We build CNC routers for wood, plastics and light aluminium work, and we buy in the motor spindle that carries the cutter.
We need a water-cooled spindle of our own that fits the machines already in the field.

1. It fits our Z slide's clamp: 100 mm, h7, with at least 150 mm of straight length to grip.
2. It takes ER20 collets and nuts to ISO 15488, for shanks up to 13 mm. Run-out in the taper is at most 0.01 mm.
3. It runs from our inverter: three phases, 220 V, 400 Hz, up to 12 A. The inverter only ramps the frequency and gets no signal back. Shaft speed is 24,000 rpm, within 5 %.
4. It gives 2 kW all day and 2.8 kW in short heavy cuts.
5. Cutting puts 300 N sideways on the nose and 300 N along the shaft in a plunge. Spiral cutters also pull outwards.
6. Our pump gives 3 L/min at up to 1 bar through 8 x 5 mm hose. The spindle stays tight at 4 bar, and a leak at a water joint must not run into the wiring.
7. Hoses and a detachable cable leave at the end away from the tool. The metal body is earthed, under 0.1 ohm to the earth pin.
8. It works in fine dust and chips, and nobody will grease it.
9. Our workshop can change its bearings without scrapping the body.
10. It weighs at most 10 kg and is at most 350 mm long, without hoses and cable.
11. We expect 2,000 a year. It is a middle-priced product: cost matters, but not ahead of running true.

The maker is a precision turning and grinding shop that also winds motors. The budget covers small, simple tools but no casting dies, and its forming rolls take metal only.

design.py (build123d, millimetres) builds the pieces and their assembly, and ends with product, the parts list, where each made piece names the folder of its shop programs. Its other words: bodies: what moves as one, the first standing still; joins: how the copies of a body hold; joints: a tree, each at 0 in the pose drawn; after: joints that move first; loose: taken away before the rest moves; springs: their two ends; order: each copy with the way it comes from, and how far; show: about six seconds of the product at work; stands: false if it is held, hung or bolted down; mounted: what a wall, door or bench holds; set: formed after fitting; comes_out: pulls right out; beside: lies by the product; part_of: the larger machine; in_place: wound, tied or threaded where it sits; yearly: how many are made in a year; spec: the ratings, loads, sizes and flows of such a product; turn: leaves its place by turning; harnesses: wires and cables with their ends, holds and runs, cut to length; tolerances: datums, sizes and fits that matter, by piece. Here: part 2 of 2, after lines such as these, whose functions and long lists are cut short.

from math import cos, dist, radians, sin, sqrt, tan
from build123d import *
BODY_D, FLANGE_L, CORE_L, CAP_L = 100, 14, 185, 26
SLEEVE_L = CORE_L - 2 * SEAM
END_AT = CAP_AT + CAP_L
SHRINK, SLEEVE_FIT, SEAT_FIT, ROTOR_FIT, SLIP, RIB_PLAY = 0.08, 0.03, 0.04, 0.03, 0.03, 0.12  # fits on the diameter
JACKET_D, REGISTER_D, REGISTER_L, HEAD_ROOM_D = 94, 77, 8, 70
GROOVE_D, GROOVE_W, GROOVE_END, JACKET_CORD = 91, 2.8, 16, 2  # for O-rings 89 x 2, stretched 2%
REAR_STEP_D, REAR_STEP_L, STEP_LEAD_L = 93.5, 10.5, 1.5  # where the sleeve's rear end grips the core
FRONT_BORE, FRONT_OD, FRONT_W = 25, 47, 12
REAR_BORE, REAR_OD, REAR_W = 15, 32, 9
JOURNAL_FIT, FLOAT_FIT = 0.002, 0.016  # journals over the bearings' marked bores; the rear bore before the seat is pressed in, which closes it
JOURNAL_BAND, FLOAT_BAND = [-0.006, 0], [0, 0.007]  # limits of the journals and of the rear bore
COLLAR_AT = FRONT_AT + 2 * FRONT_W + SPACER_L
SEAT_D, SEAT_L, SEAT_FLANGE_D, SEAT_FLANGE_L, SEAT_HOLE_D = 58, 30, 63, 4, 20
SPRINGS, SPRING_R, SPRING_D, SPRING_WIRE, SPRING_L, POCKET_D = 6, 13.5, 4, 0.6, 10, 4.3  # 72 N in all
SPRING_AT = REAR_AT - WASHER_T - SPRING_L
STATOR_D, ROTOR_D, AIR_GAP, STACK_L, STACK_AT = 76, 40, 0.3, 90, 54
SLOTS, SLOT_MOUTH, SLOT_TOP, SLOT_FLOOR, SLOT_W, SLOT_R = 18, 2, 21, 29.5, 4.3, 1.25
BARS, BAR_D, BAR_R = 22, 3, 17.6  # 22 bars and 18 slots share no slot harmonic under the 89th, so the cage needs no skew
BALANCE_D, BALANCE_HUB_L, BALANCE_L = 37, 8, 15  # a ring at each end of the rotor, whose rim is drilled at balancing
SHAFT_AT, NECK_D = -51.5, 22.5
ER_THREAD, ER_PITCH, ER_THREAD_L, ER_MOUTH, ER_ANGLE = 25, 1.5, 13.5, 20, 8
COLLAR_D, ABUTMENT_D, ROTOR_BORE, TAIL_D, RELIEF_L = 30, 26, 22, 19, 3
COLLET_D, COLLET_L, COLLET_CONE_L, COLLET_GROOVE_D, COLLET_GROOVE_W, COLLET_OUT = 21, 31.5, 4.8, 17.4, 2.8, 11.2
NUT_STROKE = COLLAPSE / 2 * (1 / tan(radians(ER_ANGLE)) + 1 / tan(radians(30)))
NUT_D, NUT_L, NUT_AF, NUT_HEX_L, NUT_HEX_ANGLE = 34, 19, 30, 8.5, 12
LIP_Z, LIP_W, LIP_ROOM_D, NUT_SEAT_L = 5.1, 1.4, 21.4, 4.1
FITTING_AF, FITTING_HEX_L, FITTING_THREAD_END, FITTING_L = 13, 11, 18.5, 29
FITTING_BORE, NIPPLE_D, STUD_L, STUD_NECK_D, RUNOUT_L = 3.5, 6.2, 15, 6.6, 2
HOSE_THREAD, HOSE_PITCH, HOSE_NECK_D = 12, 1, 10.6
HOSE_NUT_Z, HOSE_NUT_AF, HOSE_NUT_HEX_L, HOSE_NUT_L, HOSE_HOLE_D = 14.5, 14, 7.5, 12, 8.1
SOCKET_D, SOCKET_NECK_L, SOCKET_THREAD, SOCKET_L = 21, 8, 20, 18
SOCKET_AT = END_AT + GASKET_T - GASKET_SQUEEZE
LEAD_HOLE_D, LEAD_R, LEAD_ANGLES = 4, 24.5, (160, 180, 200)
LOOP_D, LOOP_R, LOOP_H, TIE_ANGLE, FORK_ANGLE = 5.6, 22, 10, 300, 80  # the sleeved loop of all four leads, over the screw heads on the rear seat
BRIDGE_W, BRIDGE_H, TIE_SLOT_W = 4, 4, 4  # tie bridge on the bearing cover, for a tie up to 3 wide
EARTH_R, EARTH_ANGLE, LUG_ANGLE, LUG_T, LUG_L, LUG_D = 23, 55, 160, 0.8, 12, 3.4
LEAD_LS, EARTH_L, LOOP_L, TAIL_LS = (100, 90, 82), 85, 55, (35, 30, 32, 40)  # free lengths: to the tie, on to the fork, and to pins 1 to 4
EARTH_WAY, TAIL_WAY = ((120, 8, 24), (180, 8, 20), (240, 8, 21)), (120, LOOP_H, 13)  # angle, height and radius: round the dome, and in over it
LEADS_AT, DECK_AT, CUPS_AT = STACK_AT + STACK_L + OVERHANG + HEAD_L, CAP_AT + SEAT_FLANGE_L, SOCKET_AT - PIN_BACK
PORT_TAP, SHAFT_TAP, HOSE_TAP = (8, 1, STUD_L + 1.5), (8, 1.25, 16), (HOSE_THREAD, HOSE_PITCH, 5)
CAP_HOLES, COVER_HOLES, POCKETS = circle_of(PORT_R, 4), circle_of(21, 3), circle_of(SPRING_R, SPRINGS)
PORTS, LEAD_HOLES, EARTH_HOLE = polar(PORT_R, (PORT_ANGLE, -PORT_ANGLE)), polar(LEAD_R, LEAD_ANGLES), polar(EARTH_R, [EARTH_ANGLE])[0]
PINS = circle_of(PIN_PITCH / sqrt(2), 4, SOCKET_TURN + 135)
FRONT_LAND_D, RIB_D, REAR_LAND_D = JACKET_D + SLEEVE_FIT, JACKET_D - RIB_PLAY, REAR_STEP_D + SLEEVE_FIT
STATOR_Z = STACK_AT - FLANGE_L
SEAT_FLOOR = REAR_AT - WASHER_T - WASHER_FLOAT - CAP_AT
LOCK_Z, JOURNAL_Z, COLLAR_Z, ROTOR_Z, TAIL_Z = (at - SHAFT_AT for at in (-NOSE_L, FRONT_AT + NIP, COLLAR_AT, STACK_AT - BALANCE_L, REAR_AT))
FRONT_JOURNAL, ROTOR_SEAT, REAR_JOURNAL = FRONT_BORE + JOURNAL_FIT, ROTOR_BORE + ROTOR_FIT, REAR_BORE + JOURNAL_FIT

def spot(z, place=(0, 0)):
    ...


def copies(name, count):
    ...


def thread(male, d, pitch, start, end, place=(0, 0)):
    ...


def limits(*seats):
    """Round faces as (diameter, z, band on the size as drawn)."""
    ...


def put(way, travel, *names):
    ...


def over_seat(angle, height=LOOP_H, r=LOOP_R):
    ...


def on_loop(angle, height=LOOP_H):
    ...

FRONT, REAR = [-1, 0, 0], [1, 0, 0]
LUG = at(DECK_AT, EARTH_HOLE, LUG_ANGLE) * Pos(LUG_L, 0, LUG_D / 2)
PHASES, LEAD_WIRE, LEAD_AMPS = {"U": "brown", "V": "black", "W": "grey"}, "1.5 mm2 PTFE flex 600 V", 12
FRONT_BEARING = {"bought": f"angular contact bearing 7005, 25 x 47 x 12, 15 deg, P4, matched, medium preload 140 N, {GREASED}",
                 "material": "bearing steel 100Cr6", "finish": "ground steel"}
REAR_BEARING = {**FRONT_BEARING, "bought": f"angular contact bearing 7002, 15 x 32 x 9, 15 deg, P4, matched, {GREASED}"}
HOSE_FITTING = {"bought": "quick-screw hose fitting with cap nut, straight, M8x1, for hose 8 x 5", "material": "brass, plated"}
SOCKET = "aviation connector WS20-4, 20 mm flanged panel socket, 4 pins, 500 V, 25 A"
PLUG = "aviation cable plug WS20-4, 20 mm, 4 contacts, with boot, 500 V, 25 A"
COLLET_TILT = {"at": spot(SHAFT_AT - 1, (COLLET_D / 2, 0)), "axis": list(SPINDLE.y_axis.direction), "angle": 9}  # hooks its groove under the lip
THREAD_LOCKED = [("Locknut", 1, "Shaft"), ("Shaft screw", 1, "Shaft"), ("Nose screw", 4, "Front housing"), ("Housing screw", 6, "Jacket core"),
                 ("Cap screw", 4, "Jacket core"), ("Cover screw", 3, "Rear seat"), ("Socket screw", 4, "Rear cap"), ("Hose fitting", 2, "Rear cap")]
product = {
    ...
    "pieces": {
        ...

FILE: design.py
        "Hose fitting": {**HOSE_FITTING, "finish": "nickel", "grams": 25, "threads": [
            thread(True, *PORT_TAP[:2], -RUNOUT_L, -STUD_L), thread(True, HOSE_THREAD, HOSE_PITCH, FITTING_HEX_L + RUNOUT_L, FITTING_THREAD_END)]},
        "Hose nut": {**HOSE_FITTING, "finish": "chrome", "grams": 5, "threads": [thread(False, HOSE_THREAD, HOSE_PITCH, 0, HOSE_TAP[2])]},
        "Collet nut": {"bought": "ER20 clamping nut, type A, ISO 15488, M25x1.5, balanced for 24,000 rpm", "material": "alloy steel 42CrMo4",
                       "finish": "blackened steel", "grams": 60, "threads": [thread(False, ER_THREAD, ER_PITCH, LIP_Z + LIP_W + RELIEF_L, NUT_L)]},
        "Collet": {"bought": "ER20 spring collet, ISO 15488 form B, 6 mm", "material": "spring steel", "finish": "ground steel", "grams": 44},
        "Front bearing outer ring": {**FRONT_BEARING, "grams": 35},
        "Front bearing inner ring": {**FRONT_BEARING, "grams": 43},
        "Rear bearing outer ring": {**REAR_BEARING, "grams": 14},
        "Rear bearing inner ring": {**REAR_BEARING, "grams": 16},
        "Preload spring": {"bought": "compression spring 0.6 x 4, free length 13, 4 N/mm, ends ground", "material": "spring steel", "finish": "steel", "grams": 0.3},
        "Jacket O-ring": {"bought": "ORING 89x2", "material": "rubber NBR"},
        "Port O-ring": {"bought": "ORING 6x1.5", "material": "rubber NBR"},
        "Fitting O-ring": {"bought": "ORING 8x1.5", "material": "rubber NBR"},
        "Housing screw": {"bought": "ISO4762 M4x20"},
        "Nose screw": {"bought": "ISO4762 M4x12"},
        "Cap screw": {"bought": "ISO4762 M5x30"},
        "Cover screw": {"bought": "ISO4762 M3x8"},
        "Socket screw": {"bought": "ISO4762 M3x8"},
        "Earth screw": {"bought": "ISO4762 M4x8"},
        "Earth washer": {"bought": "spring lock washer M4, DIN 7980, square section, 4.1 x 7 x 1.2", "material": "zinc steel", "finish": "zinc steel", "grams": 0.2},
        "Lead sleeve": {"bought": "silicone-glass insulating sleeving, 3 mm bore, 2.5 kV", "material": "silicone rubber", "finish": "white rubber", "grams": 0.3},
        "Earth lug": {"bought": "bare ring terminal 1.5 mm2, M4", "material": "copper, tinned", "finish": "tin", "grams": 0.7},
        "Socket shell": {"bought": SOCKET, "material": "zinc alloy, nickel plated", "finish": "nickel", "grams": 22},
        "Socket gasket": {"bought": "flange gasket for WS20 socket, 1 mm", "material": "rubber NBR", "finish": "black rubber", "grams": 0.8},
        "Socket insert": {"bought": SOCKET, "material": "phenolic", "finish": "black plastic", "grams": 3},
        "Socket pin": {"bought": SOCKET, "material": "brass, silver plated", "finish": "brass", "grams": 1},
        "Cup sleeve": {"bought": "heat-shrink tube 3.2/1.6, fluoroelastomer, 200 C, 600 V", "material": "rubber FKM", "finish": "black rubber", "grams": 0.05},
        "Dust cap": {"bought": "push-on dust cap, 20 mm", "material": "rubber", "finish": "black rubber", "grams": 1},
        "Cable plug": {"bought": PLUG, "material": "zinc alloy, nickel plated", "finish": "nickel", "grams": 50},
        "Plug boot": {"bought": PLUG, "material": "rubber", "finish": "black rubber", "grams": 3},
    },
    "bodies": {
        "body": ["Sleeve-1"],
        "rotor": ["Shaft-1", "Rotor stack-1", *copies("Cage bar", BARS), *copies("End ring", 2), *copies("Balance ring", 2),
                  *copies("Front bearing inner ring", 2), *copies("Rear bearing inner ring", 2), "Inner spacer-1", "Locknut-1", "Shaft screw-1"],
        "chuck": ["Collet nut-1", "Collet-1"],  # once seated, the collet stops turning with the nut and closes as it goes in
        "inlet nut": ["Hose nut-1"],
        "outlet nut": ["Hose nut-2"],
        "dust cap": ["Dust cap-1"],
    },
    "joins": [
        *[[name, "Jacket core-1", "press"] for name in ("Sleeve-1", "Stator stack-1", "Rear seat-1")],  # the sleeve with retaining sealant on both end lands
        *[[name, "Stator stack-1", "glue"] for name in copies("Slot liner", SLOTS) + copies("Slot wedge", SLOTS)],  # varnish
        *[["Winding-1", name, "glue"] for name in copies("Slot liner", SLOTS)],  # varnish
        *[[name, end, "solder"] for name in copies("Cage bar", BARS) for end in copies("End ring", 2)],  # silver-brazed by torch once upset
        *[[name, "Rotor stack-1", "crimp"] for name in copies("Cage bar", BARS)],  # swaged tight by the upsetting
        *[[name, "Shaft-1", "press"] for name in ("Rotor stack-1", *copies("Balance ring", 2),
                                                  *copies("Front bearing inner ring", 2), *copies("Rear bearing inner ring", 2))],
        ["Collet-1", "Collet nut-1", "snap"],
        *[[name, f"{tapped}-1", "glue"] for screw, count, tapped in THREAD_LOCKED for name in copies(screw, count)],  # locking compound
        *[[name, "Rear seat-1", "glue"] for name in copies("Lead sleeve", 3)],  # silicone
        ["Socket insert-1", "Socket shell-1", "press"],  # keyed, behind a spring ring
        *[[name, "Socket insert-1", "press"] for name in copies("Socket pin", 4)],  # moulded in
        *[[sleeve, pin, "press"] for sleeve, pin in zip(copies("Cup sleeve", 4), copies("Socket pin", 4))],  # shrunk on
    ],
    "tolerances": {
        "Sleeve": limits((BODY_D, SLEEVE_L / 2, "h7"), (JACKET_D, SLEEVE_L / 2, "JS5"), (REAR_STEP_D, SLEEVE_L - REAR_STEP_L / 2, "JS5")),
        "Jacket core": limits((FRONT_LAND_D, GROOVE_END / 2, "js6"), (REAR_LAND_D, CORE_L - REAR_STEP_L / 2, "js6"),
                              (STATOR_D, STATOR_Z + STACK_L / 2, "JS6"), (SEAT_D, CORE_L - SEAT_L / 2, "JS6")),
        "Stator stack": limits((STATOR_D + SHRINK, STACK_L / 2, "js5")),
        "Rear seat": limits((SEAT_D + SEAT_FIT, -SEAT_L / 2, "js5"), (REAR_OD + FLOAT_FIT, SEAT_FLOOR / 2, FLOAT_BAND)),
        "Front housing": limits((FRONT_OD, COLLAR_AT / 2, "H5")),
        "Shaft": limits((FRONT_JOURNAL, COLLAR_Z - FRONT_W, JOURNAL_BAND), (ROTOR_SEAT, ROTOR_Z + STACK_L / 2, "js5"),
                        (REAR_JOURNAL, TAIL_Z + REAR_W, JOURNAL_BAND)),
        "Rotor stack": limits((ROTOR_BORE, STACK_L / 2, "H6")),
        "Balance ring": limits((ROTOR_BORE, BALANCE_L / 2, "H6")),
    },
    "joints": [
        {"name": "run", "type": "hinge", "on": "body", "moves": "rotor", "at": spot(0), "axis": FRONT},
        {"name": "collet nut", "type": "screw", "on": "rotor", "moves": "chuck", "at": spot(SHAFT_AT), "axis": FRONT, "pitch": ER_PITCH,
         "range": [-360 * NUT_STROKE / ER_PITCH, 360 * (NUT_L - COLLET_OUT) / ER_PITCH], "comes_out": True},
        *[{"name": name, "type": "screw", "on": "body", "moves": name, "at": spot(END_AT + HOSE_NUT_Z, p), "axis": REAR, "pitch": HOSE_PITCH,
           "range": [-360, 360 * (FITTING_THREAD_END - HOSE_NUT_Z) / HOSE_PITCH], "comes_out": True} for name, p in zip(("inlet nut", "outlet nut"), PORTS)],
        {"name": "dust cap", "type": "slide", "on": "body", "moves": "dust cap", "at": spot(SOCKET_AT + SOCKET_L), "axis": REAR,
         "range": [0, SOCKET_L], "loose": True},
    ],
    "springs": [{"copy": name, "from": ["body", spot(SPRING_AT, p)], "to": ["body", spot(SPRING_AT + SPRING_L, p)]}
                for name, p in zip(copies("Preload spring", SPRINGS), POCKETS)],
    "harnesses": [{
        # The phase leads are resistance-welded to the coil ends, taped, and laced to the rear head before it is varnished
        # Rear seat, cap and gasket are threaded over their free ends, and the socket is soldered on last.
        # Three quarters of a turn anticlockwise, as the socket goes in, coils the slack in the cap.
        "name": "Motor leads", "after": "Winding-1",
        "ends": {
            **{net: {"on": "Winding-1", "by": "weld", "at": spot(LEADS_AT, p), "out": REAR} for net, p in zip(PHASES, LEAD_HOLES)},
            "earth": {"on": "Earth screw-1", "drawn": "Earth lug-1", "by": "ring M4", "at": list(LUG.position), "out": list(LUG.x_axis.direction),
                      "after": "Earth screw-1"},
            **{f"pin{i}": {"on": f"Socket pin-{i}", "by": "solder", "at": spot(CUPS_AT, p), "out": FRONT, "amps": 25} for i, p in enumerate(PINS, 1)},
        },
        "holds": {
            "tie": {"tie": "Bearing cover-1", **on_loop(TIE_ANGLE, BRIDGE_H + LOOP_D / 2), "after": "Earth screw-1"},  # ETFE, for 150 C
            "fork": on_loop(FORK_ANGLE),
        },
        "runs": [
            *[[net, length, over_seat(a, 1, LEAD_R), over_seat((a + TIE_ANGLE) / 2), "tie"] for net, a, length in zip(PHASES, LEAD_ANGLES, LEAD_LS)],
            ["earth", EARTH_L, *[over_seat(*p) for p in EARTH_WAY], "tie"],
            {"via": ["tie", LOOP_L, over_seat(0), over_seat(EARTH_ANGLE), "fork"], "cover": "white sleeve"},  # silicone-glass
            *[["fork", length, over_seat(*TAIL_WAY), f"pin{i}"] for i, length in enumerate(TAIL_LS, 1)],
        ],
        "wires": [*[[net, f"{net}.1", f"pin{i}.1", f"{LEAD_WIRE} {PHASES[net]}", LEAD_AMPS] for i, net in enumerate(PHASES, 1)],
                  ["PE", "earth.1", "pin4.1", f"{LEAD_WIRE} green-yellow"]],
    }],
    "order": [
        {"group": "cage", "steps": [
            {"put": ["Rotor stack-1"]}, put(REAR, 110, *copies("Cage bar", BARS)), put(FRONT, 15, "End ring-1"), put(REAR, 15, "End ring-2")]},
        {"group": "stator", "steps": [  # the coils are wound on formers and drawn in together with the wedges
            {"put": ["Stator stack-1"]}, put(REAR, 100, *copies("Slot liner", SLOTS)), put(REAR, 100, *copies("Slot wedge", SLOTS)),
            {"put": ["Winding-1"], "in_place": "wound"}]},
        {"group": "sleeved seat", "steps": [{"put": ["Rear seat-1"]}, put(REAR, 45, *copies("Lead sleeve", 3))]},  # the leads never touch its bare holes
        {"group": "shaft unit", "steps": [
            {"put": ["Shaft-1"]}, put(REAR, 170, "Balance ring-1"), put(REAR, 160, "@cage"), put(REAR, 65, "Balance ring-2"),  # balanced here
            put(FRONT, 90, "Front housing-1"),
            put(FRONT, 85, "Front bearing outer ring-2", "Front bearing inner ring-2"), put(FRONT, 75, "Inner spacer-1", "Outer spacer-1"),
            put(FRONT, 65, "Front bearing outer ring-1", "Front bearing inner ring-1"), put(FRONT, 55, "Nose cover-1"),
            put(FRONT, 55, "Locknut-1"), put(FRONT, 25, *copies("Nose screw", 4))]},
        {"group": "collet and nut", "steps": [{"put": ["Collet nut-1"]}, {**put(REAR, 25, "Collet-1"), "turn": COLLET_TILT}]},
        {"group": "socket", "steps": [  # soldered to the leads behind the cap; the sleeves wait on the leads and are then slid over the cups
            {"put": ["Socket shell-1", "Socket insert-1", *copies("Socket pin", 4)]}, put(FRONT, 10, *copies("Cup sleeve", 4))]},
        {"put": ["Jacket core-1"]}, put(FRONT, 160, "@stator"), put(FRONT, 25, "Jacket O-ring-1"), put(REAR, 25, "Jacket O-ring-2"),
        put(REAR, 190, "Sleeve-1"), put(REAR, 40, "@sleeved seat"),
        put(FRONT, 195, "@shaft unit"), put(FRONT, 35, *copies("Housing screw", 6)),
        put(REAR, 35, *copies("Preload spring", SPRINGS)), put(REAR, 30, "Thrust washer-1"),
        *[put(REAR, 30, f"Rear bearing outer ring-{i}", f"Rear bearing inner ring-{i}") for i in (1, 2)],
        put(REAR, 25, "Shaft screw-1"), put(REAR, 15, "Bearing cover-1"), put(REAR, 15, *copies("Cover screw", 3)),
        put(REAR, 15, "Earth lug-1"), put(REAR, 15, "Earth washer-1"), put(REAR, 15, "Earth screw-1"), put(REAR, 15, *copies("Port O-ring", 2)),
        put(REAR, 30, "Rear cap-1"), put(REAR, 40, *copies("Cap screw", 4)),
        put(REAR, 15, "Socket gasket-1"), put(REAR, 45, "@socket"),
        put(REAR, 30, *copies("Socket screw", 4)), put(REAR, 15, "Dust cap-1"),
        put(REAR, 15, *copies("Fitting O-ring", 2)), *[put(REAR, 20, f"Hose fitting-{i}", f"Hose nut-{i}") for i in (1, 2)],
        put(FRONT, 30, "@collet and nut"), put([0, 0, 1], 20, "Cable plug-1", "Plug boot-1"),
    ],
    "show": [{"move": {"collet nut": 1080}, "seconds": 1.2}, {"move": {"collet nut": 0, "inlet nut": -360, "outlet nut": -360}, "seconds": 1.3},
             {"move": {"run": 2880}, "seconds": 3.5, "steady": True}],
    "stands": False,
    "mounted": ["Sleeve-1"],
    "part_of": "CNC router",
    "beside": ["Cable plug-1", "Plug boot-1"],
    "spec": {
        "volts": 220, "watts": 3200, "grams": 9000,  # three phases from an inverter, which has the fuses and the overload trip
        "mates": [["Shaft-1", "ER20 chuck"], ["Collet-1", "ER20 collet"], ["Collet nut-1", "ER20 nut"],
                  ["Shaft-1", "shaft seat 7005"], ["Front housing-1", "housing seat 7005"], ["Shaft-1", "shaft seat 7002"], ["Rear seat-1", "housing seat 7002"]],
        "loads": [{"on": "Shaft-1", "newtons": 300, "way": way, "at": spot(SHAFT_AT)} for way in ([0, 1, 0], REAR)]
                 + [{"joint": "run", "newton_metres": 1.27}, {"in": "Sleeve-1", "bar": 4}],
        "flows": [{"of": "water", "bar": 4, "in": spot(END_AT + FITTING_L - 2, PORTS[0]), "out": spot(END_AT + FITTING_L - 2, PORTS[1]), "bore": FITTING_BORE}],
    },
}
